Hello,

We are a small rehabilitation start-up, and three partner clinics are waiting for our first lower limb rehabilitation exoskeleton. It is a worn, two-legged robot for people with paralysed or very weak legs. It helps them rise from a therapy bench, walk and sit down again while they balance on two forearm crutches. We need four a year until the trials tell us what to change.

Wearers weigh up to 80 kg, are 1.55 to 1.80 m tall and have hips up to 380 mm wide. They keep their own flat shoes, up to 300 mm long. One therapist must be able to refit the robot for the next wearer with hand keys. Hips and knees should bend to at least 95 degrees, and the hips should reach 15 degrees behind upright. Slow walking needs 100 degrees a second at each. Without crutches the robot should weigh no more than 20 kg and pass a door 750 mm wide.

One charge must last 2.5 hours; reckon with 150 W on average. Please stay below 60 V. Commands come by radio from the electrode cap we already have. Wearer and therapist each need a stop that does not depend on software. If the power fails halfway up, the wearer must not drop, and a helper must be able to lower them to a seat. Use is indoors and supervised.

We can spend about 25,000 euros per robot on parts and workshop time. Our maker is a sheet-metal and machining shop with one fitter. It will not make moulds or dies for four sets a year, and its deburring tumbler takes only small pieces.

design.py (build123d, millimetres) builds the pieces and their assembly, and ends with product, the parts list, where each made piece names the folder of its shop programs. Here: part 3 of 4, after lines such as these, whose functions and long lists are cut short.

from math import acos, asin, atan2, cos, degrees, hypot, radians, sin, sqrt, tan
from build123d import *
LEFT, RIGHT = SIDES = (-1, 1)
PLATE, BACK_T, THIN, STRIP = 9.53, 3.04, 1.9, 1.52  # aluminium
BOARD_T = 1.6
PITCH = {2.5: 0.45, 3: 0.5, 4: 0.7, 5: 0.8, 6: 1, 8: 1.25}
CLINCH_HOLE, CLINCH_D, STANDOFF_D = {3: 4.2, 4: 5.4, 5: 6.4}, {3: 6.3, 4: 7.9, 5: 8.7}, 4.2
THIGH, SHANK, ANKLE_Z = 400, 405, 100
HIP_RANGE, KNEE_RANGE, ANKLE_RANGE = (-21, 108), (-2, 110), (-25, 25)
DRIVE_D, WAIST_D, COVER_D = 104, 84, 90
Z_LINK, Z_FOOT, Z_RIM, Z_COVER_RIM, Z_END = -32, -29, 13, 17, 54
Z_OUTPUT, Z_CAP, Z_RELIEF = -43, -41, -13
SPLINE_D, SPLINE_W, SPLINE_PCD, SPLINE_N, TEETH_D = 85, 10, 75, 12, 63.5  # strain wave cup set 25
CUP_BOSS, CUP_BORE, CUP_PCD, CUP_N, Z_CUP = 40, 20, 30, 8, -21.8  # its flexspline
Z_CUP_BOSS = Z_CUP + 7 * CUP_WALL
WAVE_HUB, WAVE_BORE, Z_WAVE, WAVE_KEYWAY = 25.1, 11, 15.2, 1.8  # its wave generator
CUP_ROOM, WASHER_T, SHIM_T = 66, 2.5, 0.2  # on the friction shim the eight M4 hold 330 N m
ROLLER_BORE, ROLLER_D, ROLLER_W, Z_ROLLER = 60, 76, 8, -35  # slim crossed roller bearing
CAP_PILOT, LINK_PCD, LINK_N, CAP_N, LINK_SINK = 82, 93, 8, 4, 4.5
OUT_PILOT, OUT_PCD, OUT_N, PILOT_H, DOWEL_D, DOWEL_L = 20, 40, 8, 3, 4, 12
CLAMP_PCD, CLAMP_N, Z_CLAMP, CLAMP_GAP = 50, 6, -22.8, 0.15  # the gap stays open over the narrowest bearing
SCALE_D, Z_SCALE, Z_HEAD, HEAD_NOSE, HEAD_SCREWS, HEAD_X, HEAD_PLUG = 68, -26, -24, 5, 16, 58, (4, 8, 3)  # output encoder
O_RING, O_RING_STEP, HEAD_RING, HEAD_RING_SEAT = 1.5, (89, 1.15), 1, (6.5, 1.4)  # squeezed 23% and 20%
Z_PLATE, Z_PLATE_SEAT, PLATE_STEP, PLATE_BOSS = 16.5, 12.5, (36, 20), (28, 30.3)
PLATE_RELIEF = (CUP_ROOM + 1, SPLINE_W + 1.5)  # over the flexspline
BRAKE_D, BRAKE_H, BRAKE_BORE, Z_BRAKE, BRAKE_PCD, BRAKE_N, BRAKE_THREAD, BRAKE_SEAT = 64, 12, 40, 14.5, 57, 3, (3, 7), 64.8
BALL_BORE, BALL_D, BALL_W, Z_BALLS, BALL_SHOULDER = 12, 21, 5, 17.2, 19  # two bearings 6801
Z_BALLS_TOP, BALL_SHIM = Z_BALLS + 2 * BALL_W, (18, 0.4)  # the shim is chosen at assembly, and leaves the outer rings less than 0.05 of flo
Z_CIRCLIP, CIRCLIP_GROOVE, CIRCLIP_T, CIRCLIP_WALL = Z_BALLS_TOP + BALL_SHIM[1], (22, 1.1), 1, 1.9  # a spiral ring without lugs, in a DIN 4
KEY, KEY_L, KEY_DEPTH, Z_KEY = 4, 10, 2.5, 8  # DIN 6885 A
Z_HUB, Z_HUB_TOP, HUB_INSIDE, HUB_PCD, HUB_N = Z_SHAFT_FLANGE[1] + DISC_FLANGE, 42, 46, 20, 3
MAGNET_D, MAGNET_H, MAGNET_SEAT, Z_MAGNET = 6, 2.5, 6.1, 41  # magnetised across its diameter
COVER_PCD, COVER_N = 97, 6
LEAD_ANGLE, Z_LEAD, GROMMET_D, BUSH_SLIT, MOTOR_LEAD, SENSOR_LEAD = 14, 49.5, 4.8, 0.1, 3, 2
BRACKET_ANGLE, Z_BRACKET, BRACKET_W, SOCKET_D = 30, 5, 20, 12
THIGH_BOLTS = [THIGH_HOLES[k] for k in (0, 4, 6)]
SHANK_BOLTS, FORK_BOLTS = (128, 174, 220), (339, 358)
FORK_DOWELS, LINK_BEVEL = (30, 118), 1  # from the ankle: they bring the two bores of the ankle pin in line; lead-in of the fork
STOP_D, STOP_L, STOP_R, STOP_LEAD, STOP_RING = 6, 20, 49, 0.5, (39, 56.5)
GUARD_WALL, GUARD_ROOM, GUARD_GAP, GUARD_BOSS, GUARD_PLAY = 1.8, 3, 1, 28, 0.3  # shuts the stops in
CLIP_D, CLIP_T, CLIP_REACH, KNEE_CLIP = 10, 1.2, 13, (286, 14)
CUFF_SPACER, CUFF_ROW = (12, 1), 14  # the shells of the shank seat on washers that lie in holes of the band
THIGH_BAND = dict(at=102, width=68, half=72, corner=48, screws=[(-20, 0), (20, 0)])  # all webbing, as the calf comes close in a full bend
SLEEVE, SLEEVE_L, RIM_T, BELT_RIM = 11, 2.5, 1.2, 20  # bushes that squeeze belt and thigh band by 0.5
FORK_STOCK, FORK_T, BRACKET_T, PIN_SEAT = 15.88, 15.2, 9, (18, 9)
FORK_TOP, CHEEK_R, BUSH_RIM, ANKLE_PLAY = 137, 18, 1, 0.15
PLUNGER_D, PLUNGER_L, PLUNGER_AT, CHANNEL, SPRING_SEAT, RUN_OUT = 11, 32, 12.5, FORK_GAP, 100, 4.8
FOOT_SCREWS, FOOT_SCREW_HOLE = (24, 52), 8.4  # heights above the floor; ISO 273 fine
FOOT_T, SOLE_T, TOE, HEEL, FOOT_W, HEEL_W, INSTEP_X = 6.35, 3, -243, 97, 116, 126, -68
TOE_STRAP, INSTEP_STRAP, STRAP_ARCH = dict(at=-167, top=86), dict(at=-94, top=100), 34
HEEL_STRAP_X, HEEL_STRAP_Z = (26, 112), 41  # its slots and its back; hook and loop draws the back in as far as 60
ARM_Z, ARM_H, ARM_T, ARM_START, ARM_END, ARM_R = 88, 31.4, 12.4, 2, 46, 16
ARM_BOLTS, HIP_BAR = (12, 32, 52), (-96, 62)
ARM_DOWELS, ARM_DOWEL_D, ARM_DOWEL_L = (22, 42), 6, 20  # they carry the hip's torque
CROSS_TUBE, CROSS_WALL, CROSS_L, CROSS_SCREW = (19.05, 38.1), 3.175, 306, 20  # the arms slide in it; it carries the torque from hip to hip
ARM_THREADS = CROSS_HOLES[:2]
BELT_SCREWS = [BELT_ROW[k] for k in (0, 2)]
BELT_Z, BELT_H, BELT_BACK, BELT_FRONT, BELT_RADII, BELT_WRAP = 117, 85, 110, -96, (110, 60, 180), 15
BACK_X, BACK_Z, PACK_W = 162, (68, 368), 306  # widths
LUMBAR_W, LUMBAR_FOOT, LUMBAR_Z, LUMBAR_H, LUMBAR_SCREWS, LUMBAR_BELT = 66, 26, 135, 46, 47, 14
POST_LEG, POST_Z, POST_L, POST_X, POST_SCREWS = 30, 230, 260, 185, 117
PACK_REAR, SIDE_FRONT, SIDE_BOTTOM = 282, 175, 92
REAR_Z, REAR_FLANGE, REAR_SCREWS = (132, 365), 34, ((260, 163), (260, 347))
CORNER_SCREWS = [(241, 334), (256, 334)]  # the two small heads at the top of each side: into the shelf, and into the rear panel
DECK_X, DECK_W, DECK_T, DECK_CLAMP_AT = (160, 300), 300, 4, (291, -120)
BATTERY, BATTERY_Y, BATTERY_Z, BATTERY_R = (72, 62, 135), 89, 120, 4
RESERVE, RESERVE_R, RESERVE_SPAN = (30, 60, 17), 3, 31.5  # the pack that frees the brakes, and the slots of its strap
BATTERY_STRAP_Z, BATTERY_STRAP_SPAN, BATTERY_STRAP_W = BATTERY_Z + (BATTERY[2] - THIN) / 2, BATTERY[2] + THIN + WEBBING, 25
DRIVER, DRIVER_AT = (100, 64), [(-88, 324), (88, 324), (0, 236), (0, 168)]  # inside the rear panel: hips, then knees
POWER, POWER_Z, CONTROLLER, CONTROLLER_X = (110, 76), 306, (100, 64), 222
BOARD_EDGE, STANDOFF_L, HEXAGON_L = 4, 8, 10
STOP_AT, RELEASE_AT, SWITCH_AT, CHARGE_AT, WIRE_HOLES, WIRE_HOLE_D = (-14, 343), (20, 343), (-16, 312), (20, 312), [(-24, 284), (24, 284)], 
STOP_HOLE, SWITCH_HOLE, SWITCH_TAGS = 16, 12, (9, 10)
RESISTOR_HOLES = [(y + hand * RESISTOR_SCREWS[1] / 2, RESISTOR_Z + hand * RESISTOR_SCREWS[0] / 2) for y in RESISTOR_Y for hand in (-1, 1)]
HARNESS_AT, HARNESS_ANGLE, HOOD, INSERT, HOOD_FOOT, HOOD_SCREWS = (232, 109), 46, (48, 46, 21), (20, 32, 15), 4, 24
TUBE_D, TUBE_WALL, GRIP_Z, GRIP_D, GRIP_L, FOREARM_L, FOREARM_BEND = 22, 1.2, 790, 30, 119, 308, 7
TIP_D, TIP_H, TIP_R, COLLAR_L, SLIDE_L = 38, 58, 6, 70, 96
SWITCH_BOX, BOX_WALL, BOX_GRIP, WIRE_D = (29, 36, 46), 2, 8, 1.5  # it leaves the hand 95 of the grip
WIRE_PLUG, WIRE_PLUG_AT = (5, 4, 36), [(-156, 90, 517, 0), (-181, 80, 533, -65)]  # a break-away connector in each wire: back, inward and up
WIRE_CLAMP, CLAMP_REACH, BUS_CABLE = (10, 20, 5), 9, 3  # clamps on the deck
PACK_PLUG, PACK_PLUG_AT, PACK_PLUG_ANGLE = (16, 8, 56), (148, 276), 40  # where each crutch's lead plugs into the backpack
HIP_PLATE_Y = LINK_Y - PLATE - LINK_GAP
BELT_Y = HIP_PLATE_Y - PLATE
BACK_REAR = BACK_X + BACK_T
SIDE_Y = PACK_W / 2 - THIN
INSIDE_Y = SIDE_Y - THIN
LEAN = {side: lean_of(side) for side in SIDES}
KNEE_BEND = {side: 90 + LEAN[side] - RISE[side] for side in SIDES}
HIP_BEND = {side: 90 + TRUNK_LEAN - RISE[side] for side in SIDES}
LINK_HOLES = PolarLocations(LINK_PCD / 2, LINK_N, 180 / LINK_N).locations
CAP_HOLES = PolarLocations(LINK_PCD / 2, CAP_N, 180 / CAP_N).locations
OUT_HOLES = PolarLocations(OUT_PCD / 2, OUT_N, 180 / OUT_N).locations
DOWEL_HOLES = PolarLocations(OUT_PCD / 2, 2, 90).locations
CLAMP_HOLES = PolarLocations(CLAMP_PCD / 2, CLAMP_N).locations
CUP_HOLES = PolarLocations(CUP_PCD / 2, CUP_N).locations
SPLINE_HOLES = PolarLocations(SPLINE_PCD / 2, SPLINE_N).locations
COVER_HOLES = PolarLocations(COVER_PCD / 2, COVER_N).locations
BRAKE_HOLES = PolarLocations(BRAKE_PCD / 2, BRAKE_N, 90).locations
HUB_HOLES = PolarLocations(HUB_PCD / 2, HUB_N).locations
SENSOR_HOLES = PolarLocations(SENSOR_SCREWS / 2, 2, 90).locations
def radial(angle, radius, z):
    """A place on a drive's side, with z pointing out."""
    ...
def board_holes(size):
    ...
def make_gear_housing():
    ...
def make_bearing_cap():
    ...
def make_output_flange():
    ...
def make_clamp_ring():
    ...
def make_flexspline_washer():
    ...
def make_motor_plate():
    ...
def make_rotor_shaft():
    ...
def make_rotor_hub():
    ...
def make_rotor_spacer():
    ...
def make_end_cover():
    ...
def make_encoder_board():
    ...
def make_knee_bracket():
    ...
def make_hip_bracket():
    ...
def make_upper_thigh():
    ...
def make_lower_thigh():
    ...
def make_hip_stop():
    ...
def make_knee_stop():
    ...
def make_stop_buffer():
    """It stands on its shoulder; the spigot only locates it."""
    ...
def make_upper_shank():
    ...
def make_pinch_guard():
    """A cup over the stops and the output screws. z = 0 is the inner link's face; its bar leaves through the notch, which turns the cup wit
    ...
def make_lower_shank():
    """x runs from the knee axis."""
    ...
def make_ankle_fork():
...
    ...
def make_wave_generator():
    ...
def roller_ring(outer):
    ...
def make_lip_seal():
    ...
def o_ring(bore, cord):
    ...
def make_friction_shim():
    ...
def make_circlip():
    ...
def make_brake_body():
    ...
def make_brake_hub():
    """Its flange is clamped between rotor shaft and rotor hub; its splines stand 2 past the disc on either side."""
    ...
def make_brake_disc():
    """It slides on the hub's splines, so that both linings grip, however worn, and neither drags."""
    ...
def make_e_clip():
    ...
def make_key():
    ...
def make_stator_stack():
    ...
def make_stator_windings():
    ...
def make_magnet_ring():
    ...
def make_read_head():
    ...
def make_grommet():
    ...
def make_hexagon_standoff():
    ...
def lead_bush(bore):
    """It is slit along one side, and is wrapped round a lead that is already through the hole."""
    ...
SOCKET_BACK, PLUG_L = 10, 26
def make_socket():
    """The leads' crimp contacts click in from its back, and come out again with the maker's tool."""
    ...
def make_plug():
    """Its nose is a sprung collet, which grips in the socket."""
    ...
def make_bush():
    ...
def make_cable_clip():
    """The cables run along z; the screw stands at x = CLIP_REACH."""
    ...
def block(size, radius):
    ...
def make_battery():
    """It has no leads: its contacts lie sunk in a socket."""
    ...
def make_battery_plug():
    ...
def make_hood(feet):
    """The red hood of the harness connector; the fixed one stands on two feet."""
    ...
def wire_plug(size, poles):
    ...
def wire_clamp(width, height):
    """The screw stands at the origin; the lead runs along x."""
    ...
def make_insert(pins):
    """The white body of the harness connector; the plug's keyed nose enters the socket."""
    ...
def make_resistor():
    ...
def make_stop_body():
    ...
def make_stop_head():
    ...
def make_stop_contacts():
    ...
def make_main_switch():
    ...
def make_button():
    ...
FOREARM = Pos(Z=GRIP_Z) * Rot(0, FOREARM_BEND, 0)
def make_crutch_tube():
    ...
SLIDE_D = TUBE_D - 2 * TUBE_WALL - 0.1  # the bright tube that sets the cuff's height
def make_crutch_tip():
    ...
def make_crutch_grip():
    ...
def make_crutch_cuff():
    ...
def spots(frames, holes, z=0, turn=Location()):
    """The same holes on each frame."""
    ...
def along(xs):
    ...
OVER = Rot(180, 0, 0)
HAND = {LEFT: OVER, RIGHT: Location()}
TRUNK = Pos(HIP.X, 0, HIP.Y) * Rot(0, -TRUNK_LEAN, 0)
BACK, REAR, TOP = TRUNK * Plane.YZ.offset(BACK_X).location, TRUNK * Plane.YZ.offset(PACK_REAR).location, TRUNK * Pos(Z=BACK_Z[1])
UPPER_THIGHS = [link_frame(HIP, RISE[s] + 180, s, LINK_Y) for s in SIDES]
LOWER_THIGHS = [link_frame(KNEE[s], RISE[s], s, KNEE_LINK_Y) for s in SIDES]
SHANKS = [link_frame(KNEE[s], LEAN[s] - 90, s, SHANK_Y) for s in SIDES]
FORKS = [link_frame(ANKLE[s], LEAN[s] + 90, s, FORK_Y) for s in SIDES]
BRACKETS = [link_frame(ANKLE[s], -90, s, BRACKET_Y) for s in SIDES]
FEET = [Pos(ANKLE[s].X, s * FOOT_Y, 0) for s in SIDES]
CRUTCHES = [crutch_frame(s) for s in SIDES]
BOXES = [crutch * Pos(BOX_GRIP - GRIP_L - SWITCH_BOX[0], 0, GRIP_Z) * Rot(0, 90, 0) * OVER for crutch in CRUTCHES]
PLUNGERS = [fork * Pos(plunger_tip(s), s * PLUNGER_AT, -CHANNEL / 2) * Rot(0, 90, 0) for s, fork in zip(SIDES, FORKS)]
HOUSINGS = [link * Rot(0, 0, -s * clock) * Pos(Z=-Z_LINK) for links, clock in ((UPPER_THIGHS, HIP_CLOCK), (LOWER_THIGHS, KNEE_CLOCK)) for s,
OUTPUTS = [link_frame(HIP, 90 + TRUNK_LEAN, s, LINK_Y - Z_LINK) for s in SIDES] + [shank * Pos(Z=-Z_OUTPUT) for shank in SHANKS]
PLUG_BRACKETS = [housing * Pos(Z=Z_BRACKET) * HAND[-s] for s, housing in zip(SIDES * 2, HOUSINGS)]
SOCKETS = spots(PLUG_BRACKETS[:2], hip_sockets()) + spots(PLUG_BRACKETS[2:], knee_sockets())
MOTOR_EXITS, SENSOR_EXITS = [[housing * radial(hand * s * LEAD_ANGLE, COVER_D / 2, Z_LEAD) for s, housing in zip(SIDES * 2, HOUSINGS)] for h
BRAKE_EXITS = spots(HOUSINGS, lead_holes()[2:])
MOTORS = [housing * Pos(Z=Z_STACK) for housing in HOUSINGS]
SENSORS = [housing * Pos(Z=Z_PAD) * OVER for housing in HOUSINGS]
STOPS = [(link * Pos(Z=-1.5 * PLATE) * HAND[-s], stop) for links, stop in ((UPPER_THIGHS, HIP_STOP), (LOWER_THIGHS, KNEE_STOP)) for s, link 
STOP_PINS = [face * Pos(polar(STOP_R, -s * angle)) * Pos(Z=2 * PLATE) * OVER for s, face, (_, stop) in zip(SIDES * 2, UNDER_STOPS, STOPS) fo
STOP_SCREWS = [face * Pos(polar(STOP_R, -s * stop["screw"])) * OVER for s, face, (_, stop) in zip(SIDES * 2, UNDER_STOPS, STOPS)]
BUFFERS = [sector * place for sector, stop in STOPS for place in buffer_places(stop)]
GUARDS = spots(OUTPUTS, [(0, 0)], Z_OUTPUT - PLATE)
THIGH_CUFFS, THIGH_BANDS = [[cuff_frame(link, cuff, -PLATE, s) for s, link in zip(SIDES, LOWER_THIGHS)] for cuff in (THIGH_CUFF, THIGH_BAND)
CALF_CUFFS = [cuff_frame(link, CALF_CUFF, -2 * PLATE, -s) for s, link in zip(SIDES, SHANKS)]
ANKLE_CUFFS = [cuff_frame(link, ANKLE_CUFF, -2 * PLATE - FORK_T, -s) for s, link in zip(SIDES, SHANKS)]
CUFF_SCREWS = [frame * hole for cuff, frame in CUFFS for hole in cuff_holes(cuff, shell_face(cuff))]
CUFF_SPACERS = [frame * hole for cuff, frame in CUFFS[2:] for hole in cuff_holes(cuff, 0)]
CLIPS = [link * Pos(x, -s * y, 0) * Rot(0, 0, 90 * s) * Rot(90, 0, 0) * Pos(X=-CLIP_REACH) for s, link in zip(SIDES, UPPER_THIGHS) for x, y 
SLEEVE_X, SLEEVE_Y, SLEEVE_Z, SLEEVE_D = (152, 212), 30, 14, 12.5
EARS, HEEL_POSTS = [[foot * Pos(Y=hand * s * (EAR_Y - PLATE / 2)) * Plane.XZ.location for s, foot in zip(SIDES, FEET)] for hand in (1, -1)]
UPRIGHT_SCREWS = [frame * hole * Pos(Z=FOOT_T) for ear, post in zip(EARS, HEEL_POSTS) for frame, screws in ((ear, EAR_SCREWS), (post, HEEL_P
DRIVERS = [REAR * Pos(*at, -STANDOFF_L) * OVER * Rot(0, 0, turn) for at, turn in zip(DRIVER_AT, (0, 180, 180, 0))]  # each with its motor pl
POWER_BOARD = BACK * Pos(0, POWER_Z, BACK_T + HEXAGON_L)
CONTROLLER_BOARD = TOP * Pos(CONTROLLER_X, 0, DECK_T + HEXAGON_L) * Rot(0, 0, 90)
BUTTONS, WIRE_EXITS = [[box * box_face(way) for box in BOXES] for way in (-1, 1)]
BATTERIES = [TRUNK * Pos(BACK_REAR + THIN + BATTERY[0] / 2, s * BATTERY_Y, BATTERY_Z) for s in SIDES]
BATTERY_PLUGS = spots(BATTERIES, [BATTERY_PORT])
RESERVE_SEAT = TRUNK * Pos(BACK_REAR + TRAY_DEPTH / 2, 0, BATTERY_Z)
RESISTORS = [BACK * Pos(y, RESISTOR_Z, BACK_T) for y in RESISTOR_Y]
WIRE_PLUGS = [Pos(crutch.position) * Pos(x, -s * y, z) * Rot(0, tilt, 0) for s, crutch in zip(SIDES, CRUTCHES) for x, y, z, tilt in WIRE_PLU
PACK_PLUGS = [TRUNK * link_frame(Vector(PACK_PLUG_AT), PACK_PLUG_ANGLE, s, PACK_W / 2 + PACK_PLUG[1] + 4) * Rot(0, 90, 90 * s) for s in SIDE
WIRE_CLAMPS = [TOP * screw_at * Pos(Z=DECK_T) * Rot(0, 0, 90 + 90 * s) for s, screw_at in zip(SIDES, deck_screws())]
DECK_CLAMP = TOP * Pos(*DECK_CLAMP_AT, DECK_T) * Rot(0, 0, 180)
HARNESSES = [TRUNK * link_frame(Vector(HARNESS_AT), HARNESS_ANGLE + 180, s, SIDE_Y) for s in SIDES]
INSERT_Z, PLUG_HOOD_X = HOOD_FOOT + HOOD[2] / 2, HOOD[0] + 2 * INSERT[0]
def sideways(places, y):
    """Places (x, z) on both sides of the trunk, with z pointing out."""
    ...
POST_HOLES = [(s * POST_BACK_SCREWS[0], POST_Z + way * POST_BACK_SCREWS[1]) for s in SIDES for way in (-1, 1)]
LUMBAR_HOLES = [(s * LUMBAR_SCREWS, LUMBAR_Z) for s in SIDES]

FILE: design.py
BELT_HOLES = [(s * LUMBAR_BELT, LUMBAR_Z) for s in SIDES]
SLIDE_HOLES = [(s * y, ARM_Z) for s in SIDES for y in ARM_THREADS]
CROSS_SCREWS = [(s * CROSS_SCREW, ARM_Z) for s in SIDES]
BELT_BUSHES = ([place * OVER for place in sideways(BELT_SCREWS, BELT_Y - SLEEVE_L)] + spots([BACK], BELT_HOLES, BELT_BACK - SLEEVE_L - BACK_X, OVER)
               + spots(THIGH_BANDS, cuff_holes(THIGH_BAND, SLEEVE_L)))
SLOT_WASHERS = spots(LOWER_THIGHS, along(THIGH_BOLTS), PLATE) + spots(SHANKS, along(SHANK_BOLTS))


def copies(piece, places):
    return [place * piece for place in places]


if __name__ == "__main__":
    assembly = Compound(children=[
        # Drives
        *copies(make_bearing_cap(), HOUSINGS),  # Bearing cap
        *copies(make_lip_seal(), HOUSINGS),  # Lip seal
        *copies(roller_ring(True), HOUSINGS),  # Crossed roller outer ring
        *copies(roller_ring(False), OUTPUTS),  # Crossed roller inner ring
        *copies(make_output_flange(), OUTPUTS),  # Output flange
        *copies(dowel(DOWEL_D, DOWEL_L), spots(OUTPUTS, DOWEL_HOLES, Z_OUTPUT - DOWEL_L / 2)),  # Output dowel
        *copies(make_clamp_ring(), OUTPUTS),  # Clamp ring
        *copies(screw("ISO10642 M3x10"), spots(OUTPUTS, CLAMP_HOLES, Z_CLAMP)),  # Clamp screw
        *copies(tube(SCALE_D, ROLLER_BORE, Z_SCALE, Z_CLAMP), OUTPUTS),  # Encoder ring
        *copies(make_gear_housing(), HOUSINGS),  # Gear housing
        *copies(screw("ISO10642 M3x10"), spots(HOUSINGS, CAP_HOLES, Z_LINK, OVER)),  # Cap screw
        *copies(make_friction_shim(), OUTPUTS),  # Friction shim
        *copies(make_flexspline(), OUTPUTS),  # Flexspline
        *copies(make_flexspline_washer(), spots(OUTPUTS, [(0, 0)], Z_CUP_BOSS)),  # Flexspline washer
        *copies(screw("ISO4762 M4x16"), spots(OUTPUTS, CUP_HOLES, Z_CUP_BOSS + WASHER_T)),  # Flexspline screw
        *copies(make_circular_spline(), HOUSINGS),  # Circular spline
        *copies(make_motor_plate(), HOUSINGS),  # Motor plate
        *copies(screw("ISO4762 M4x20"), spots(HOUSINGS, SPLINE_HOLES, Z_PLATE_SEAT)),  # Spline screw
        *copies(tube(BALL_D, BALL_BORE + 3, 0, BALL_W), spots(HOUSINGS, [(0, 0, 0), (0, 0, BALL_W)], Z_BALLS)),  # Rotor bearing outer ring
        *copies(tube(BALL_BORE + 2.9, BALL_BORE, 0, BALL_W), spots(HOUSINGS, [(0, 0, 0), (0, 0, BALL_W)], Z_BALLS)),  # Rotor bearing inner ring
        *copies(tube(BALL_D - 0.1, BALL_SHIM[0], Z_BALLS_TOP, Z_CIRCLIP), HOUSINGS),  # Bearing shim
        *copies(make_circlip(), HOUSINGS),  # Bore circlip
        *copies(make_rotor_shaft(), HOUSINGS),  # Rotor shaft
        *copies(make_brake_body(), HOUSINGS),  # Brake body
        *copies(make_brake_disc(), HOUSINGS),  # Brake disc
        *copies(make_brake_hub(), HOUSINGS),  # Brake hub
        *copies(screw("ISO10642 M3x8"), spots(HOUSINGS, BRAKE_HOLES, PLATE_RELIEF[1], OVER)),  # Brake screw
        *copies(make_rotor_spacer(), HOUSINGS),  # Rotor spacer
        *copies(make_key(), [h * Pos(0, WAVE_BORE / 2 - KEY_DEPTH, Z_KEY) * Rot(-90, 0, 90) for h in HOUSINGS]),  # Key
        *copies(make_wave_generator(), HOUSINGS),  # Wave generator
        *copies(tube(16, 4.3, 0, 1.2), [h * OVER for h in HOUSINGS]),  # Shaft washer
        *copies(screw("ISO4762 M4x10"), [h * OVER * Pos(Z=1.2) for h in HOUSINGS]),  # Shaft screw
        *copies(make_rotor_hub(), HOUSINGS),  # Rotor hub
        *copies(screw("ISO10642 M3x8"), spots(HOUSINGS, HUB_HOLES, Z_HUB_TOP)),  # Hub screw
        *copies(make_magnet_ring(), MOTORS),  # Motor rotor
        *copies(tube(MAGNET_D, 0, 0, MAGNET_H), spots(HOUSINGS, [(0, 0)], Z_MAGNET)),  # Encoder magnet
        *copies(o_ring(SPLINE_D, O_RING), spots(HOUSINGS, [(0, 0)], Z_RIM - O_RING_STEP[1] / 2)),  # O-ring
        *copies(make_end_cover(), HOUSINGS),  # End cover
        *copies(make_stator_stack(), MOTORS),  # Motor stator
        *copies(make_stator_windings(), MOTORS),  # Motor windings
        *copies(make_encoder_board(), SENSORS),  # Encoder board

        *copies(screw("ISO4762 M2.5x5"), spots(SENSORS, SENSOR_HOLES, BOARD_T)),  # Encoder screw
        *copies(lead_bush(MOTOR_LEAD), MOTOR_EXITS + WIRE_EXITS),  # Lead grommet
        *copies(lead_bush(SENSOR_LEAD), SENSOR_EXITS + BRAKE_EXITS),  # Sensor grommet
        *copies(screw("ISO4762 M3x10"), spots(HOUSINGS, COVER_HOLES, Z_COVER_RIM)),  # Cover screw
        *copies(o_ring(HEAD_NOSE, HEAD_RING), spots(HOUSINGS, [radial(0, DRIVE_D / 2 - HEAD_RING_SEAT[1] + HEAD_RING / 2, Z_HEAD)])),  # Read head O-ring
        *copies(make_read_head(), HOUSINGS),  # Encoder read head
        *copies(screw("ISO4762 M3x12"), spots([h * radial(0, HEAD_X, Z_HEAD) for h in HOUSINGS], [(0, hand * HEAD_SCREWS / 2) for hand in (-1, 1)])),  # Read head screw
        *copies(make_hip_bracket(), PLUG_BRACKETS[:2]),  # Hip plug bracket
        *copies(make_knee_bracket(), PLUG_BRACKETS[2:]),  # Knee plug bracket
        *copies(screw("ISO7380 M3x8"), spots(HOUSINGS, [radial(hand * BRACKET_ANGLE, DRIVE_D / 2 + STRIP, Z_BRACKET) for hand in (-1, 1)])),  # Bracket screw
        *copies(make_socket(), SOCKETS),  # Drive socket
        *copies(hexagon(14, SOCKET_D, -STRIP - 2.5, -STRIP), SOCKETS),  # Socket nut
        *copies(make_plug(), SOCKETS),  # Drive plug
        # Thighs and shanks
        *copies(make_upper_thigh(), UPPER_THIGHS),  # Upper thigh link
        *copies(make_lower_thigh(), LOWER_THIGHS),  # Lower thigh link
        *copies(dowel(STOP_D, STOP_L), STOP_PINS),  # Stop pin
        *copies(screw("ISO4762 M4x16"), spots(HOUSINGS, LINK_HOLES, Z_LINK - PLATE + LINK_SINK, OVER)),  # Housing screw
        *copies(make_hip_stop(), [sector for sector, _ in STOPS[:2]]),  # Hip stop
        *copies(make_knee_stop(), [sector for sector, _ in STOPS[2:]]),  # Knee stop
        *copies(make_stop_buffer(), BUFFERS),  # Stop buffer
        *copies(screw("ISO10642 M4x16"), STOP_SCREWS),  # Stop screw
        *copies(screw("ISO7380 M5x20"), spots(GUARDS, OUT_HOLES, 0, OVER)),  # Output screw
        *copies(make_pinch_guard(), GUARDS),  # Pinch guard
        *copies(screw("ISO10642 M5x20"), spots(GUARDS, [OVER], -GUARD_ROOM - GUARD_WALL)),  # Guard screw
        *copies(make_upper_shank(), SHANKS),  # Upper shank link
        *copies(make_lower_shank(), spots(SHANKS, [(0, 0)], -PLATE)),  # Lower shank link
        *copies(tube(12, 6.4, 0, 1.6), SLOT_WASHERS),  # Slot washer
        *copies(screw("ISO4762 M6x20"), [place * Pos(Z=1.6) for place in SLOT_WASHERS]),  # Link bolt
        *copies(make_cable_clip(), CLIPS),  # Cable clip
        *copies(screw("ISO7380 M4x10"), [clip * Pos(CLIP_REACH, 2 * CLIP_T + 0.02, 0) * Rot(-90, 0, 0) for clip in CLIPS]),  # Clip screw
        *copies(tube(SLEEVE_D, CLIP_D, *SLEEVE_X), [link * Pos(0, s * SLEEVE_Y, SLEEVE_Z) * Rot(0, 90, 0) for s, link in zip(SIDES, LOWER_THIGHS)]),  # Cable sleeve
        # Cuffs
        *copies(make_thigh_shell(), THIGH_CUFFS),  # Thigh shell
        *copies(make_thigh_pad(), THIGH_CUFFS),  # Thigh pad
        *copies(make_thigh_band(), THIGH_BANDS),  # Thigh band
        *copies(make_band_pad(), THIGH_BANDS),  # Band pad
        *copies(make_calf_shell(), CALF_CUFFS),  # Calf shell
        *copies(make_calf_pad(), CALF_CUFFS),  # Calf pad
        *copies(make_calf_band(), CALF_CUFFS),  # Calf band
        *copies(make_ankle_shell(), ANKLE_CUFFS),  # Ankle shell
        *copies(make_ankle_pad(), ANKLE_CUFFS),  # Ankle pad
        *copies(make_ankle_band(), ANKLE_CUFFS),  # Ankle band
        *copies(make_thigh_tape(), THIGH_BANDS),  # Thigh tape
        *copies(make_calf_tape(), CALF_CUFFS),  # Calf tape
        *copies(make_ankle_tape(), ANKLE_CUFFS),  # Ankle tape
        *copies(tube(CUFF_SPACER[0], 4.3, 0, CUFF_SPACER[1]), CUFF_SPACERS),  # Cuff spacer
        *copies(screw("ISO10642 M4x12"), CUFF_SCREWS),  # Cuff screw
        # Ankles and feet
        *copies(make_ankle_fork(), FORKS),  # Ankle fork
        *copies(dowel(DOWEL_D, DOWEL_L), spots(FORKS, along(FORK_DOWELS), -DOWEL_L / 2)),  # Fork dowel
        *copies(screw("ISO4762 M6x20"), spots(SHANKS, along(FORK_BOLTS), -PLATE)),  # Fork bolt
        *copies(make_toe_plunger(), PLUNGERS),  # Toe plunger
        PLUNGERS[0] * Pos(Z=PLUNGER_L) * make_left_toe_spring(),  # Left toe spring-1
        PLUNGERS[1] * Pos(Z=PLUNGER_L) * make_right_toe_spring(),  # Right toe spring-1
        *copies(make_ankle_bracket(), BRACKETS),  # Ankle bracket
        *copies(make_bush(), spots(BRACKETS, [Pos(Z=BRACKET_T), OVER])),  # Ankle bush
        *copies(make_ankle_pin(), spots(FORKS, [(0, 0)], PIN_SEAT[1])),  # Ankle pin
        *copies(make_e_clip(), spots(FORKS, [OVER], -FORK_T - ANKLE_PLAY - 0.02)),  # Ankle clip
        *copies(make_foot_plate(), FEET),  # Foot plate
        *copies(make_foot_ear(), EARS),  # Foot ear
        *copies(make_heel_post(), HEEL_POSTS),  # Heel post
        *copies(screw("ISO10642 M5x16"), UPRIGHT_SCREWS),  # Ear screw
        *copies(make_sole(), FEET),  # Sole
        *copies(screw("ISO7380 M8x20"), spots(BRACKETS, along(ANKLE_Z - z for z in FOOT_SCREWS), -PLATE, OVER)),  # Foot screw
        *copies(make_toe_strap(), [foot * Pos(TOE_STRAP["at"], 0, SOLE_T) * Plane.YZ.location for foot in FEET]),  # Toe strap
        *copies(make_instep_strap(), [foot * Pos(INSTEP_STRAP["at"], 0, SOLE_T) * Plane.YZ.location for foot in FEET]),  # Instep strap
        *copies(make_heel_strap(), spots(FEET, [(0, 0)], HEEL_STRAP_Z)),  # Heel strap
        # Pelvis
        *copies(make_hip_plate(), [Pos(Y=y) * OUTPUTS[0] * Pos(Z=Z_OUTPUT) for y in (0, HIP_PLATE_Y + BELT_Y)]),  # Hip plate
        *copies(make_side_arm(), [TRUNK * Pos(Z=ARM_Z) * HAND[s] for s in SIDES]),  # Side arm
        *copies(screw("ISO4762 M6x20"), sideways([(x, ARM_Z) for x in ARM_BOLTS], HIP_PLATE_Y + ARM_T)),  # Arm bolt
        *copies(dowel(ARM_DOWEL_D, ARM_DOWEL_L), sideways([(x, ARM_Z) for x in ARM_DOWELS], BELT_Y)),  # Arm dowel
        BACK * make_back_plate(),  # Back plate-1
        TRUNK * Pos(BACK_X - CROSS_TUBE[0] / 2, 0, ARM_Z) * make_cross_tube(),  # Cross tube-1
        *copies(screw("ISO7380 M5x30"), spots([BACK], CROSS_SCREWS, -CROSS_TUBE[0], OVER)),  # Tube screw
        *copies(hexagon(8, 5, 0, 4.7), spots([BACK], CROSS_SCREWS, BACK_T)),  # Tube nut
        *copies(screw("ISO4762 M6x16"), spots([BACK], SLIDE_HOLES, BACK_T)),  # Slide bolt
        TRUNK * Pos(Z=LUMBAR_Z) * make_lumbar_bracket(),  # Lumbar bracket-1
        *copies(screw("ISO7380 M5x10"), spots([BACK], LUMBAR_HOLES, -THIN, OVER)),  # Lumbar screw
        TRUNK * Pos(Z=BELT_Z) * make_belt(),  # Waist belt-1
        TRUNK * Pos(Z=BELT_Z) * make_belt_tape(),  # Belt tape-1
        TRUNK * Pos(Z=BELT_Z) * make_belt_pad(),  # Belt pad-1
        *copies(make_belt_bush(), BELT_BUSHES),  # Belt bush
        *copies(screw("ISO10642 M5x12"), spots(BELT_BUSHES[:4] + BELT_BUSHES[6:], [(0, 0)], RIM_T)),  # Belt screw
        *copies(screw("ISO10642 M5x10"), spots(BELT_BUSHES[4:6], [(0, 0)], RIM_T)),  # Belt back screw
        # Backpack
        *copies(make_pack_post(), [TRUNK * Pos(BACK_REAR, s * PACK_W / 2, POST_Z) * HAND[s] for s in SIDES]),  # Pack post
        *copies(screw("ISO7380 M5x10"), spots([BACK], POST_HOLES, 0, OVER)),  # Post screw
        *copies(make_pack_side(), [TRUNK * Plane.XZ.offset(y).location for y in (INSIDE_Y, -SIDE_Y)]),  # Pack side
        TRUNK * Pos(X=PACK_REAR) * Rot(0, 0, 90) * make_rear_panel(),  # Rear panel-1
        TOP * make_pack_shelf(),  # Pack shelf-1
        *copies(screw("ISO7380 M5x10"), sideways([POST_FOOT_SCREW, SHELF_SCREWS[0]], PACK_W / 2) + sideways([SHELF_SCREWS[1], *REAR_SCREWS], SIDE_Y)),  # Side screw
        *copies(clinch_nut(5), spots([BACK], POST_HOLES, BACK_T + THIN) + [place * OVER for place in sideways([POST_FOOT_SCREW], INSIDE_Y) + sideways(SHELF_SCREWS, INSIDE_Y - THIN) + sideways(REAR_SCREWS, INSIDE_Y - THIN)]
                + spots([BACK], LUMBAR_HOLES, BACK_T + THIN) + spots([BACK], BELT_HOLES, BELT_BACK + THIN - BACK_X)),  # Clinch nut M5
        *copies(clinch_nut(4), [place * OVER for place in sideways([(p.X, p.Y) for p in hood_screws()], INSIDE_Y)] + spots([TOP], deck_screws(), -THIN, OVER)),  # Clinch nut M4
        *copies(screw("ISO7380 M3x6"), sideways(CORNER_SCREWS, SIDE_Y)),  # Corner screw
        *copies(clinch_nut(3), [place * OVER for place in sideways(CORNER_SCREWS, INSIDE_Y - THIN)]),  # Clinch nut M3
        TOP * make_deck(),  # Deck-1
        DECK_CLAMP * wire_clamp(BUS_CABLE, BUS_CABLE),  # Bus clamp-1
        DECK_CLAMP * Pos(Z=WIRE_CLAMP[2]) * screw("ISO7380 M4x16"),  # Bus clamp screw-1
        DECK_CLAMP * Pos(Z=-DECK_T) * OVER * hexagon(7, 4, 0, 3.2),  # Bus clamp nut-1
        *copies(screw("ISO7380 M4x10"), spots([TOP], deck_screws()[2:], DECK_T)),  # Deck screw
        *copies(wire_clamp(2 * WIRE_D, WIRE_D), WIRE_CLAMPS),  # Wire clamp
        *copies(screw("ISO7380 M4x16"), spots(WIRE_CLAMPS, [(0, 0)], WIRE_CLAMP[2])),  # Wire clamp screw
        TRUNK * Pos(BACK_REAR, 0, BATTERY_Z - THIN) * Plane.XZ.location * make_battery_tray(),  # Battery tray-1
        *copies(make_battery(), BATTERIES),  # Battery
        *copies(make_battery_plug(), BATTERY_PLUGS),  # Battery plug
        RESERVE_SEAT * block(RESERVE, RESERVE_R),  # Reserve battery-1
        RESERVE_SEAT * Pos(Z=-THIN) * Plane.XZ.location * make_reserve_strap(),  # Reserve strap-1
        *copies(make_battery_strap(), [TRUNK * Pos(BACK_X, s * BATTERY_Y, BATTERY_STRAP_Z) * Plane.ZX.location for s in SIDES]),  # Battery strap
        *copies(make_driver_board(), DRIVERS),  # Driver board
        POWER_BOARD * make_power_board(),  # Power board-1
        CONTROLLER_BOARD * make_controller_board(),  # Controller board-1
        *copies(tube(STANDOFF_D, 3, 0, STANDOFF_L), spots(DRIVERS, board_holes(DRIVER), -STANDOFF_L)),  # Clinch standoff
        *copies(make_hexagon_standoff(), spots([TOP], controller_holes(), DECK_T) + spots([POWER_BOARD], board_holes(POWER), -HEXAGON_L)),  # Hexagon standoff
        *copies(screw("ISO7380 M3x8"), spots([TOP], controller_holes(), 0, OVER)),  # Standoff screw
        *copies(screw("ISO7380 M3x8"), spots([POWER_BOARD], board_holes(POWER), -HEXAGON_L - BACK_T, OVER)),  # Back plate screw
        *copies(screw("ISO7380 M3x6"), spots(DRIVERS, board_holes(DRIVER), BOARD_T) + spots([POWER_BOARD], board_holes(POWER), BOARD_T) + spots([CONTROLLER_BOARD], board_holes(CONTROLLER), BOARD_T)),  # Board screw
        RESISTORS[0] * make_resistor(),  # Braking resistor-1
        RESISTORS[1] * make_resistor(),  # Lowering resistor-1
        *copies(screw("ISO4762 M3x5"), spots([BACK], RESISTOR_HOLES, BACK_T + 2)),  # Resistor screw
        *copies(make_grommet(), spots([REAR], WIRE_HOLES)),  # Panel grommet
        REAR * Pos(STOP_AT) * make_stop_body(),  # Stop button body-1
        REAR * Pos(STOP_AT) * make_stop_head(),  # Stop button head-1
        REAR * Pos(STOP_AT) * tube(20, STOP_HOLE, -THIN - 4, -THIN),  # Stop button nut-1
        REAR * Pos(STOP_AT) * make_stop_contacts(),  # Stop button contacts-1
        REAR * Pos(*SWITCH_AT, -THIN) * make_main_switch(),  # Main switch-1
        REAR * Pos(SWITCH_AT) * hexagon(15, SWITCH_HOLE, 0, 2.5),  # Main switch nut-1
        REAR * Pos(CHARGE_AT) * make_socket(),  # Charge socket-1
        REAR * Pos(CHARGE_AT) * hexagon(14, SOCKET_D, -THIN - 2.5, -THIN),  # Charge socket nut-1
        REAR * Pos(RELEASE_AT) * make_button(),  # Release button-1
        REAR * Pos(RELEASE_AT) * hexagon(14, SWITCH_HOLE, -THIN - 3, -THIN),  # Release button nut-1
        *copies(make_hood(True), HARNESSES),  # Harness socket hood
        *copies(make_insert(False), spots(HARNESSES, [((HOOD[0] + INSERT[0]) / 2, 0)], INSERT_Z)),  # Harness socket
        *copies(make_insert(True), spots(HARNESSES, [(HOOD[0] / 2 + 1.5 * INSERT[0], 0)], INSERT_Z)),  # Harness plug
        *copies(make_hood(False), spots(HARNESSES, [(PLUG_HOOD_X, 0)])),  # Harness plug hood
        *copies(screw("ISO4762 M4x30"), spots(HARNESSES, [(0, hand * HOOD_SCREWS / 2) for hand in (-1, 1)], HOOD_FOOT + HOOD[2])),  # Hood screw
        # Crutches
        *copies(make_crutch_tube(), CRUTCHES),  # Crutch tube
        *copies(tube(SLIDE_D, SLIDE_D - 2 * TUBE_WALL, FOREARM_L - 2 * SLIDE_L, FOREARM_L - 8), [crutch * FOREARM for crutch in CRUTCHES]),  # Crutch slide
        *copies(make_crutch_tip(), CRUTCHES),  # Crutch tip
        *copies(tube(TUBE_D + 5, TUBE_D + 0.3, GRIP_Z - 18 - COLLAR_L, GRIP_Z - 18), CRUTCHES),  # Crutch collar
        *copies(make_crutch_grip(), CRUTCHES),  # Crutch grip
        *copies(make_crutch_cuff(), [crutch * FOREARM for crutch in CRUTCHES]),  # Crutch cuff
        *copies(make_switch_box(), BOXES),  # Switch box
        BUTTONS[0] * make_button(),  # Crutch stop-1
        BUTTONS[1] * make_button(),  # Crutch button-1
        BUTTONS[0] * hexagon(14, SWITCH_HOLE, -BOX_WALL - 3, -BOX_WALL),  # Crutch stop nut-1
        BUTTONS[1] * hexagon(14, SWITCH_HOLE, -BOX_WALL - 3, -BOX_WALL),  # Crutch button nut-1
        *copies(wire_plug(WIRE_PLUG, 1), WIRE_PLUGS),  # Wire connector
        *copies(wire_plug(PACK_PLUG, 2), PACK_PLUGS),  # Pack connector
    ])

    def names(piece, first=0, count=None):
        """Copies of a piece, counted from 0."""
        return [f"{piece}-{k + 1}" for k in range(first, first + (count or 1))]

    def of(k, *pieces):
        """The copies that belong to drive or leg k; a piece with several there is (name, count)."""
        return [copy for piece in pieces for name, count in [piece if isinstance(piece, tuple) else (piece, 1)] for copy in names(name, k * count, count)]

    def made(name, material, finish, **more):
        return {name: {"folder": name.lower().replace(" ", "_"), "material": material, "finish": finish, **more}}

    def unit(name, **pieces):
        return {piece.replace("_", " "): {"bought": name, "material": material, "finish": finish, "grams": grams} for piece, (material, finish, grams) in pieces.items()}

    def thread(male, d, pitch, low, high):
        return [{"male": male, "d": d, "pitch": pitch, "from": [0, 0, low], "to": [0, 0, high]}]

    AL, STRONG_AL, SHEET_AL, STAINLESS = "aluminium 6061-T6", "aluminium 7075-T6", "aluminium 5052-H32", "stainless steel 303"
    BRIGHT, BLACK, CLOTH = "aluminium", "#1c1d21 anodised aluminium", "#151518 fabric"
    pieces = {}
    for material, finish, kinds in (
            (AL, BRIGHT, ["Gear housing", "Bearing cap", "Clamp ring", "Motor plate", "Rotor hub", "End cover"]),
            (STRONG_AL, BRIGHT, ["Output flange", "Hip stop", "Knee stop"]),
            (STAINLESS, "stainless steel", ["Flexspline washer", "Rotor shaft", "Rotor spacer", "Belt bush"]),
            ("stainless steel 420", "stainless steel", ["Ankle pin"]),
            ("acetal (POM)", "black plastic", ["Toe plunger"]),
            (SHEET_AL, BRIGHT, ["Hip plug bracket", "Knee plug bracket"]),
            (STRONG_AL, BLACK, ["Upper thigh link", "Lower thigh link", "Upper shank link", "Lower shank link", "Ankle bracket", "Hip plate", "Back plate", "Thigh shell", "Calf shell", "Ankle shell",
                                "Foot plate", "Foot ear", "Side arm", "Ankle fork"]),
            (AL, BLACK, ["Heel post", "Cross tube"]),
            (SHEET_AL, BLACK, ["Lumbar bracket", "Pack side", "Rear panel", "Pack shelf", "Battery tray"]),
            (SHEET_AL, "#69707a anodised aluminium", ["Pack post"]),
            ("fabric", CLOTH, ["Thigh pad", "Calf pad", "Ankle pad", "Thigh band", "Calf band", "Ankle band", "Thigh tape", "Calf tape", "Ankle tape",
                               "Band pad", "Toe strap", "Instep strap", "Heel strap", "Waist belt", "Belt tape", "Belt pad", "Battery strap", "Reserve strap"]),
            ("rubber", "black rubber", ["Sole"]),
            ("aluminium 1050-H14", BRIGHT, ["Stop buffer"]),
            ("acrylic", "clear", ["Deck"]),
            ("PA12", "#8a4640 plastic", ["Switch box"]),
            ("PA12", "black plastic", ["Pinch guard"]),
            ("spring steel", "steel", ["Left toe spring", "Right toe spring"]),
            ("FR4", "green", ["Encoder board", "Power board", "Controller board"]),
            ("FR4", "blue", ["Driver board"])):
        for kind in kinds:
            pieces |= made(kind, material, finish)
    for standard, kinds in {
            "ISO10642 M3x8": ["Hub screw", "Brake screw"], "ISO10642 M3x10": ["Clamp screw", "Cap screw"], "ISO10642 M4x12": ["Cuff screw"], "ISO10642 M4x16": ["Stop screw"],
            "ISO10642 M5x10": ["Belt back screw"], "ISO10642 M5x12": ["Belt screw"], "ISO10642 M5x16": ["Ear screw"], "ISO10642 M5x20": ["Guard screw"],
            "ISO4762 M2.5x5": ["Encoder screw"], "ISO4762 M3x5": ["Resistor screw"],
            "ISO4762 M3x10": ["Cover screw"], "ISO4762 M3x12": ["Read head screw"], "ISO4762 M4x10": ["Shaft screw"], "ISO4762 M4x16": ["Flexspline screw", "Housing screw"],
            "ISO4762 M4x20": ["Spline screw"], "ISO4762 M4x30": ["Hood screw"], "ISO4762 M6x16": ["Slide bolt"], "ISO4762 M6x20": ["Link bolt", "Fork bolt", "Arm bolt"],
            "ISO7380 M3x6": ["Board screw", "Corner screw"], "ISO7380 M3x8": ["Bracket screw", "Back plate screw", "Standoff screw"], "ISO7380 M4x10": ["Clip screw", "Deck screw"],
            "ISO7380 M4x16": ["Wire clamp screw", "Bus clamp screw"], "ISO7380 M5x10": ["Side screw", "Lumbar screw", "Post screw"], "ISO7380 M5x20": ["Output screw"], "ISO7380 M5x30": ["Tube screw"],
            "ISO7380 M8x20": ["Foot screw"], "ISO4032 M4": ["Bus clamp nut"], "ISO4032 M5": ["Tube nut"], f"ORING {HEAD_NOSE}x{HEAD_RING}": ["Read head O-ring"],
            "ISO7089 M6": ["Slot washer"], "CLINCH M5": ["Clinch nut M5"], "CLINCH M4": ["Clinch nut M4"], "CLINCH M3": ["Clinch nut M3"],
            f"STANDOFF M3x{STANDOFF_L}": ["Clinch standoff"], "DIN6799 8": ["Ankle clip"], f"ORING {SPLINE_D}x{O_RING}": ["O-ring"], f"MAGNET {MAGNET_D}x{MAGNET_H}": ["Encoder magnet"],
            "BEARING 6801": ["Rotor bearing outer ring", "Rotor bearing inner ring"]}.items():
        pieces |= {kind: {"bought": standard, **({"finish": "zinc steel"} if standard.startswith("ISO") else {})} for kind in kinds}

    for bought in (
            unit("strain wave reducer, cup component set 25, 100 to 1, 67 N m", Circular_spline=("cast iron", "grey steel", 210), Flexspline=("alloy steel", "bright steel", 84),
                 Wave_generator=("bearing steel", "bright steel", 126)),
            unit("frameless torque motor 85 x 13, bore 51, 1.4 N m rated, 4.5 peak, with thermistor", Motor_stator=("laminated silicon steel", "steel", 164), Motor_windings=("copper, potted", "copper", 168),
                 Motor_rotor=("steel ring with neodymium magnets", "nickel", 120)),
            unit("spring-applied holding brake 64 x 12, hollow splined hub, floating disc, 1.5 N m, 24 V 8 W", Brake_body=("steel and copper", "blackened steel", 125),
                 Brake_disc=("aluminium with friction linings", "aluminium", 9), Brake_hub=("hard anodised aluminium", "aluminium", 9)),
            unit("precision shim ring 18 x 21, from a set of 0.3 to 0.8 in steps of 0.05", Bearing_shim=("spring steel", "bright steel", 0.3)),
            unit("crossed roller bearing 60 x 76 x 8, slim, 7.3 kN", Crossed_roller_outer_ring=("bearing steel", "bright steel", 45), Crossed_roller_inner_ring=("bearing steel", "bright steel", 49)),
            unit("magnetic encoder ring and reader 68, bore 60, absolute 17 bit, SSI on RS-422, 5 V", Encoder_ring=("mild steel S235", "black magnetic rim on steel", 17), Encoder_read_head=("aluminium", "aluminium", 6)),
            unit("rotary shaft seal 64 x 72 x 4, nbr", Lip_seal=("rubber NBR", "black rubber", 4)),
            unit("spiral retaining ring for a 21 bore, without lugs, groove 22 x 1.1", Bore_circlip=("spring steel", "blackened spring steel", 0.9)),
            unit("parallel key DIN6885 A 4 x 4 x 10, steel C45", Key=("steel C45", "bright steel", 1.15)),
            unit("hardened dowel pin 4 m6 x 12, steel, ISO 8734", Output_dowel=("hardened steel, 60 HRC", "ground steel", 1.2)),
            unit("hardened dowel pin 4 m6 x 12, steel, ISO 8734", Fork_dowel=("hardened steel, 60 HRC", "ground steel", 1.2)),
            unit("hardened dowel pin 6 m6 x 20, steel, ISO 8734", Stop_pin=("hardened steel, 60 HRC", "ground steel", 4.4)),
            unit("large washer M4, 12 x 1, zinc steel, ISO 7093", Cuff_spacer=("steel", "zinc steel", 0.77)),
            unit("large or penny washer M4, 16 x 1.2, zinc steel", Shaft_washer=("steel", "zinc steel", 1.7)),
            unit("hardened dowel pin 6 m6 x 20, steel, ISO 8734", Arm_dowel=("hardened steel, 60 HRC", "ground steel", 4.4)),
            unit("diamond-coated friction shim for a size 25 flexspline, 0.2 thick, friction 0.5", Friction_shim=("steel", "nickel", 1.2)),
            unit("slit push-in cable bush for a 4.8 mm hole, bore 3", Lead_grommet=("rubber", "black rubber", 0.08)),
            unit("slit push-in cable bush for a 4.8 mm hole, bore 2", Sensor_grommet=("rubber", "black rubber", 0.1)),
            unit("in-line wire connector, one pole, mated pair, with a detent that pulls apart at 40 N", Wire_connector=("pa6", "red plastic", 0.9)),
            unit("in-line wire connector, two poles, keyed and latching, mated pair", Pack_connector=("pa6", "red plastic", 7)),
            unit("ribbed nylon clamp for a twin lead 3 x 1.5, M4", Wire_clamp=("pa6", "black plastic", 1)),
            unit("ribbed nylon clamp for a cable of 3, M4", Bus_clamp=("pa6", "black plastic", 1)),
            unit("push-in cable bush with a barb, for a 20 mm hole in 2 mm sheet, bore 15", Panel_grommet=("rubber", "black rubber", 2)),
            unit("push-pull connector size 1, panel socket with removable crimp contacts, 3 pins 12 A and 4 pins 2 A, or 14 pins 3 A", Drive_socket=("nickel brass", "nickel", 7), Socket_nut=("nickel brass", "nickel", 1.1)),
            unit("push-pull connector size 1, panel socket, 2 pins 12 A", Charge_socket=("nickel brass", "nickel", 7), Charge_socket_nut=("nickel brass", "nickel", 1.1)),
            unit("push-pull connector size 1, keyed cable plug, 3 pins 12 A and 4 pins 2 A, or 14 pins 3 A", Drive_plug=("nickel brass", "nickel", 13)),
            unit("flanged composite bush 10 x 12 x 5, flange 18", Ankle_bush=("steel, bronze and PTFE", "grey steel", 2.3)),
            unit("nylon P-clip 10 mm, 10 wide, M4, black", Cable_clip=("pa6", "black plastic", 0.85)),
            unit("cable marker sleeve 10 x 60, white", Cable_sleeve=("PVC", "white plastic", 3.5)),
            unit("lithium-ion battery pack 21.6 V 10 Ah 30 A, with fuse, protection board, thermistor and XT60 socket", Battery=("18650 cells in shrink wrap", "#2f4f9e plastic", 980)),
            unit("XT60 cable plug, two poles, keyed, 30 A", Battery_plug=("pa6 and brass", "yellow plastic", 4)),
            unit("lithium-ion battery pack 22.2 V 0.3 Ah 5 A in a hard case, with protection board, thermistor and leads", Reserve_battery=("cells in an ABS case", "black plastic", 60)),
            unit("hexagon standoff M3 x 10, female-female, 5.5 across flats, brass", Hexagon_standoff=("brass", "brass", 1.76)),
            unit("braking resistor 10 ohm 50 W, aluminium housed", Braking_resistor=("aluminium", "gold aluminium", 30)),
            unit("braking resistor 0.33 ohm 50 W, aluminium housed", Lowering_resistor=("aluminium", "gold aluminium", 30)),
            unit("miniature push switch M12, momentary, normally open, solder tags, 2 A 36 V", Release_button=("stainless steel 304", "stainless steel", 6), Release_button_nut=("nickel brass", "nickel", 1.1)),
            unit("emergency stop button 16 mm, 30 mm head, twist release, 2 NC", Stop_button_body=("pa6", "black plastic", 3), Stop_button_head=("pa6", "red plastic", 8),
                 Stop_button_nut=("pa6", "grey plastic", 0.6), Stop_button_contacts=("pa6", "grey plastic", 7)),
            unit("toggle switch M12 with a locking lever, on-on, DPDT, 30 A 60 V", Main_switch=("bakelite and brass", "nickel", 27), Main_switch_nut=("nickel brass", "nickel", 1.7)),
            unit("hybrid harness connector, socket, 6 x 15 A and 36 x 3 A", Harness_socket_hood=("pa6", "#a8283a plastic", 35), Harness_socket=("pa6", "white plastic", 12)),
            unit("hybrid harness connector, keyed plug, 6 x 15 A and 36 x 3 A", Harness_plug_hood=("pa6", "#a8283a plastic", 35), Harness_plug=("pa6", "white plastic", 14)),
            unit("forearm crutch, 130 kg", Crutch_tube=("aluminium", "#25262b paint", 210), Crutch_tip=("rubber", "dark grey rubber", 38), Crutch_collar=("aluminium", "aluminium", 32),
                 Crutch_slide=("aluminium", "chrome", 35), Crutch_grip=("PVC", "#8a4640 plastic", 90), Crutch_cuff=("PP", "dark grey plastic", 55)),
            unit("miniature push switch M12, latching, normally closed, solder tags, 2 A", Crutch_stop=("stainless steel 304", "stainless steel", 6), Crutch_stop_nut=("nickel brass", "nickel", 1.1)),
            unit("miniature push switch M12, momentary, normally open, solder tags, 2 A", Crutch_button=("stainless steel 304", "stainless steel", 6), Crutch_button_nut=("nickel brass", "nickel", 1.1))):
        pieces |= bought
    for kind, threads in {
            "Drive socket": thread(True, SOCKET_D, 1, -SOCKET_BACK, 0), "Socket nut": thread(False, SOCKET_D, 1, -STRIP - 2.5, -STRIP),
            "Charge socket": thread(True, SOCKET_D, 1, -SOCKET_BACK, 0), "Charge socket nut": thread(False, SOCKET_D, 1, -THIN - 2.5, -THIN),
            "Stop button body": thread(True, STOP_HOLE, 1, -9.5, -0.5), "Stop button nut": thread(False, STOP_HOLE, 1, -THIN - 4, -THIN),
            "Main switch": thread(True, SWITCH_HOLE, 1, 0, 11), "Main switch nut": thread(False, SWITCH_HOLE, 1, 0, 2.5),
            **dict.fromkeys(("Crutch stop", "Crutch button", "Release button"), thread(True, SWITCH_HOLE, 0.75, -12, 0)),
            **dict.fromkeys(("Crutch stop nut", "Crutch button nut"), thread(False, SWITCH_HOLE, 0.75, -BOX_WALL - 3, -BOX_WALL)),
            "Release button nut": thread(False, SWITCH_HOLE, 0.75, -THIN - 3, -THIN),
            "Brake body": [{"male": False, "d": BRAKE_THREAD[0], "pitch": PITCH[BRAKE_THREAD[0]], "from": list((Pos(Z=Z_BRAKE) * hole).position),
                            "to": list((Pos(Z=Z_BRAKE + BRAKE_THREAD[1]) * hole).position)} for hole in BRAKE_HOLES],
            "Hexagon standoff": thread(False, 3, 0.5, 0, HEXAGON_L / 2) + thread(False, 3, 0.5, HEXAGON_L, HEXAGON_L / 2)}.items():
        pieces[kind]["threads"] = threads
    for kind in ("Cable clip", "Bore circlip"):
        pieces[kind]["flexible"] = True

    LEG = ("left", "right")
    DRIVES = ("left hip", "right hip", "left knee", "right knee")
    FIXED = ("Bearing cap", "Lip seal", "Crossed roller outer ring", "Gear housing", ("Cap screw", CAP_N), "Circular spline", "Motor plate", ("Spline screw", SPLINE_N),
             ("Rotor bearing outer ring", 2), "Bearing shim", "Bore circlip", "Brake body", ("Brake screw", BRAKE_N), "O-ring", "End cover", "Motor stator", "Motor windings", "Encoder board", ("Encoder screw", 2),
             "Lead grommet", "Sensor grommet", ("Cover screw", COVER_N), "Read head O-ring", "Encoder read head", ("Read head screw", 2), ("Bracket screw", 2), ("Drive socket", 2), ("Socket nut", 2), ("Drive plug", 2),
             ("Stop pin", 2), ("Stop buffer", 2), "Stop screw", ("Housing screw", LINK_N))
    OUTPUT = ("Crossed roller inner ring", "Output flange", ("Output dowel", 2), "Clamp ring", ("Clamp screw", CLAMP_N), "Encoder ring", "Friction shim", "Flexspline", "Flexspline washer",
              ("Flexspline screw", CUP_N), "Pinch guard", "Guard screw", ("Output screw", OUT_N))
    ROTOR = (("Rotor bearing inner ring", 2), "Rotor shaft", "Brake disc", "Brake hub", "Rotor spacer", "Key", "Wave generator", "Shaft washer", "Shaft screw", "Rotor hub", ("Hub screw", HUB_N), "Motor rotor", "Encoder magnet")
    FOOT = ("Foot plate", "Foot ear", "Heel post", ("Ear screw", 6), "Sole", "Ankle bracket", ("Ankle bush", 2), ("Foot screw", 2), "Toe strap", "Instep strap", "Heel strap")
    CRUTCH = ("Crutch tube", "Crutch slide", "Crutch tip", "Crutch collar", "Crutch grip", "Crutch cuff")
    CUFF_NAMES = ("Thigh", "Calf", "Ankle")

    def cuff_parts(k, c):
        layers = of(k, *[f"{CUFF_NAMES[c]} {layer}" for layer in ("shell", "pad", "band", "tape")]) + of(2 * c + k, ("Cuff screw", 4))
        return layers + (of(2 * c + k - 2, ("Cuff spacer", 4)) if c else names("Belt bush", 6 + 2 * k, 2) + names("Belt screw", 4 + 2 * k, 2) + of(k, "Band pad"))

    def toe_spring_name(k):
        return f"{LEG[k].capitalize()} toe spring-1"

    bodies = {}
    for k, leg in enumerate(LEG):
        bodies[f"{leg} foot"] = of(k, *FOOT)
        bodies[f"{leg} shank"] = (of(k + 2, *OUTPUT, ("Slot washer", 3), ("Link bolt", 3)) + cuff_parts(k, 1) + cuff_parts(k, 2) + [toe_spring_name(k)]
                                  + of(k, "Upper shank link", "Lower shank link", "Ankle fork", ("Fork dowel", 2), ("Fork bolt", 2), "Ankle pin", "Ankle clip"))
        bodies[f"{leg} thigh"] = (of(k, *FIXED) + of(k + 2, *FIXED) + cuff_parts(k, 0) + of(k, "Upper thigh link", "Lower thigh link", "Hip plug bracket", "Knee plug bracket",
                                                                                           ("Slot washer", 3), ("Link bolt", 3), ("Cable clip", 2), ("Clip screw", 2), "Cable sleeve")
                                  + of(k, "Hip stop", "Knee stop") + of(k + 4, "Sensor grommet") + of(k + 6, "Sensor grommet"))
        bodies[f"{leg} toe plunger"] = of(k, "Toe plunger")
    bodies |= {f"{drive} rotor": of(k, *ROTOR) for k, drive in enumerate(DRIVES)}
    bodies["pelvis"] = of(0, *OUTPUT) + of(1, *OUTPUT) + of(
        0, ("Hip plate", 2), ("Side arm", 2), ("Arm bolt", 6), ("Arm dowel", 4), "Back plate", "Cross tube", ("Tube screw", 2), ("Tube nut", 2), ("Slide bolt", 4), "Lumbar bracket", ("Lumbar screw", 2),
        "Waist belt", "Belt tape", "Belt pad", ("Belt bush", 6), ("Belt screw", 4), ("Belt back screw", 2), ("Pack connector", 2), ("Wire clamp", 2), ("Wire clamp screw", 2), ("Back plate screw", 4),
        ("Pack post", 2), ("Post screw", 4), ("Pack side", 2), "Rear panel", "Pack shelf", ("Side screw", 10), ("Clinch nut M5", 18), ("Clinch nut M4", 8), "Deck", ("Deck screw", 2),
        ("Corner screw", 4), ("Clinch nut M3", 4), "Bus clamp", "Bus clamp screw", "Bus clamp nut",
        "Battery tray", ("Battery", 2), ("Battery plug", 2), ("Battery strap", 2), "Reserve battery", "Reserve strap", "Lowering resistor", "Release button", "Release button nut",
        ("Driver board", 4), "Power board", "Controller board", ("Clinch standoff", 16), ("Hexagon standoff", 8), ("Standoff screw", 4),
        ("Board screw", 24), "Braking resistor", ("Resistor screw", 4), ("Panel grommet", 2), "Stop button body", "Stop button head", "Stop button nut", "Stop button contacts",
        "Main switch", "Main switch nut", "Charge socket", "Charge socket nut", ("Harness socket hood", 2), ("Harness socket", 2), ("Harness plug", 2), ("Harness plug hood", 2), ("Hood screw", 4))

    def pairs(copies_, host, how):
        return [[copy, host, how] for copy in copies_]

    THIGH_LINKS = names("Upper thigh link", 0, 2) + names("Lower thigh link", 0, 2)
    INNER_LINKS = names("Hip plate", 0, 2) + names("Upper shank link", 0, 2)
    SECTORS = names("Hip stop", 0, 2) + names("Knee stop", 0, 2)
    CLINCHED = [("Pack post-1", names("Clinch nut M5", 0, 2)), ("Pack post-2", names("Clinch nut M5", 2, 2)),
                ("Pack side-1", names("Clinch nut M5", 4) + names("Clinch nut M4", 0, 2)), ("Pack side-2", names("Clinch nut M5", 5) + names("Clinch nut M4", 2, 2)),
                ("Pack shelf-1", names("Clinch nut M5", 6, 4) + names("Clinch nut M4", 4, 4) + names("Clinch nut M3", 0, 4)[::2]),
                ("Rear panel-1", names("Clinch nut M5", 10, 4) + names("Clinch standoff", 0, 16) + names("Clinch nut M3", 0, 4)[1::2]),
                ("Battery tray-1", names("Clinch nut M5", 14, 2)), ("Lumbar bracket-1", names("Clinch nut M5", 16, 2))]
    joins = [join for host, nuts in CLINCHED for join in pairs(nuts, host, "press")] + pairs(names("Panel grommet", 0, 2), "Rear panel-1", "snap") + pairs(["Belt tape-1", "Belt pad-1"], "Waist belt-1", "sew")
    joins += [["Reserve strap-1", host, "tie"] for host in ("Reserve battery-1", "Battery tray-1")]
    for k in range(4):
        joins += [[*of(k, first, second), how] for first, second, how in (
            ("Lip seal", "Bearing cap", "press"), ("Encoder ring", "Clamp ring", "glue"), ("Motor stator", "End cover", "glue"), ("Motor rotor", "Rotor hub", "glue"), ("Encoder magnet", "Rotor shaft", "glue"))]
        joins += pairs(of(k, ("Output dowel", 2)), *of(k, "Output flange"), "press") + pairs(of(k, "Lead grommet", "Sensor grommet"), *of(k, "End cover"), "press") + pairs(of(k, ("Stop pin", 2)), THIGH_LINKS[k], "press")
        joins += pairs(of(k + 4, "Sensor grommet"), *of(k, "End cover"), "press") + pairs(of(k, ("Stop buffer", 2)), SECTORS[k], "glue")
        joins += [[*of(n, "Drive plug", "Drive socket"), "press"] for n in (2 * k, 2 * k + 1)]  # they latch, and let go when the sleeve is pulled
    for k in range(2):
        joins += pairs(of(k, ("Ankle bush", 2)), *of(k, "Ankle bracket"), "press") + pairs(of(k, ("Arm dowel", 2)), *of(k, "Hip plate"), "press")
        joins += pairs(of(k + 4, "Lead grommet"), *of(k, "Switch box"), "press") + pairs(of(k, ("Fork dowel", 2)), *of(k, "Ankle fork"), "press")
        joins += [[*of(k, "Sole", "Foot plate"), "glue"], [*of(k, "Switch box", "Crutch grip"), "glue"]]
        joins += [[*of(k, "Harness plug", "Harness socket"), "press"]]  # the connector has a latch of its own
        joins += [[*of(k, "Battery plug", "Battery"), "press"]]  # its sprung contacts grip
        # Straps pass through their slots and close by hook and loop, as do the belt and the cuff bands
        joins += [[*of(k, "Battery strap"), host, "tie"] for host in (*of(k, "Battery"), "Back plate-1")] + pairs(of(k, "Toe strap", "Instep strap"), *of(k, "Foot plate"), "tie")
        joins += [[*of(k, "Heel strap", host), "tie"] for host in ("Foot ear", "Heel post")] + pairs(of(k, "Thigh tape", "Band pad"), *of(k, "Thigh band"), "sew")
        for c in range(3):
            shell, pad, _, tape = cuff_parts(k, c)[:4]
            joins += pairs([pad, tape] if c else [pad], shell, "glue")

    # Flexion is positive on both sides. The left leg's joints run from the foot up, so their axes point the other way
    def hinge(name, parent, child, place, sense, travel, now, **more):
        parent, child, sense = (child, parent, -sense) if name.startswith("left") else (parent, child, sense)
        return {"name": name, "type": "hinge", "on": parent, "moves": child, "at": list(place.position), "axis": [0, sense, 0], "range": [round(end - now, 2) for end in travel], **more}

    def leg_joints(k):
        # The ankle keeps no setting: its load, the wearer, swings it between its stops, and its spring lifts the toes once the foot is off the floor.
        side, leg = SIDES[k], LEG[k]
        return [hinge(f"{leg} hip", "pelvis", f"{leg} thigh", HOUSINGS[k] * Pos(Z=Z_ROLLER + ROLLER_W / 2), 1, HIP_RANGE, HIP_BEND[side]),
                hinge(f"{leg} knee", f"{leg} thigh", f"{leg} shank", HOUSINGS[k + 2] * Pos(Z=Z_ROLLER + ROLLER_W / 2), -1, KNEE_RANGE, KNEE_BEND[side]),
                hinge(f"{leg} ankle", f"{leg} shank", f"{leg} foot", BRACKETS[k] * Pos(Z=BRACKET_T / 2), 1, ANKLE_RANGE, LEAN[side], holds_by="load", after={"right hip": 20})]

    def way(frame, direction=(0, 0, 1)):
        return [round(v, 5) for v in (frame * Pos(direction)).position - frame.position]

    def point(frame, *at):
        return [round(v, 2) for v in (frame * Pos(*at)).position]

    joints = leg_joints(0)[::-1] + leg_joints(1)
    joints += [{"name": f"{drive} rotor", "type": "hinge", "on": f"{LEG[k % 2]} thigh", "moves": f"{drive} rotor", "at": point(HOUSINGS[k], 0, 0, Z_BALLS + BALL_W), "axis": [0, -1, 0]} for k, drive in enumerate(DRIVES)]
    joints += [{"name": f"{leg} toe plunger", "type": "slide", "on": f"{leg} shank", "moves": f"{leg} toe plunger", "at": point(PLUNGERS[k], 0, 0, PLUNGER_L / 2), "axis": way(PLUNGERS[k]),
                "range": [-1.5, 11.5]} for k, leg in enumerate(LEG)]

    # Order of assembly
    def put(copies_, frame=Location(), direction=(0, 0, 1), travel=40):
        return {"put": copies_, "from": way(frame, direction), "travel": travel}

    def one_by_one(copies_, frames, direction=(0, 0, 1), travel=15):
        return [put([copy], frame, direction, travel) for copy, frame in zip(copies_, frames)]

    def group(name, first, *steps):
        return {"group": name, "steps": [{"put": first}, *steps]}

    def laid(how, copies_):
        return {"put": copies_, "in_place": how}

    BELOW, AHEAD = (0, 0, -1), (-1, 0, 0)
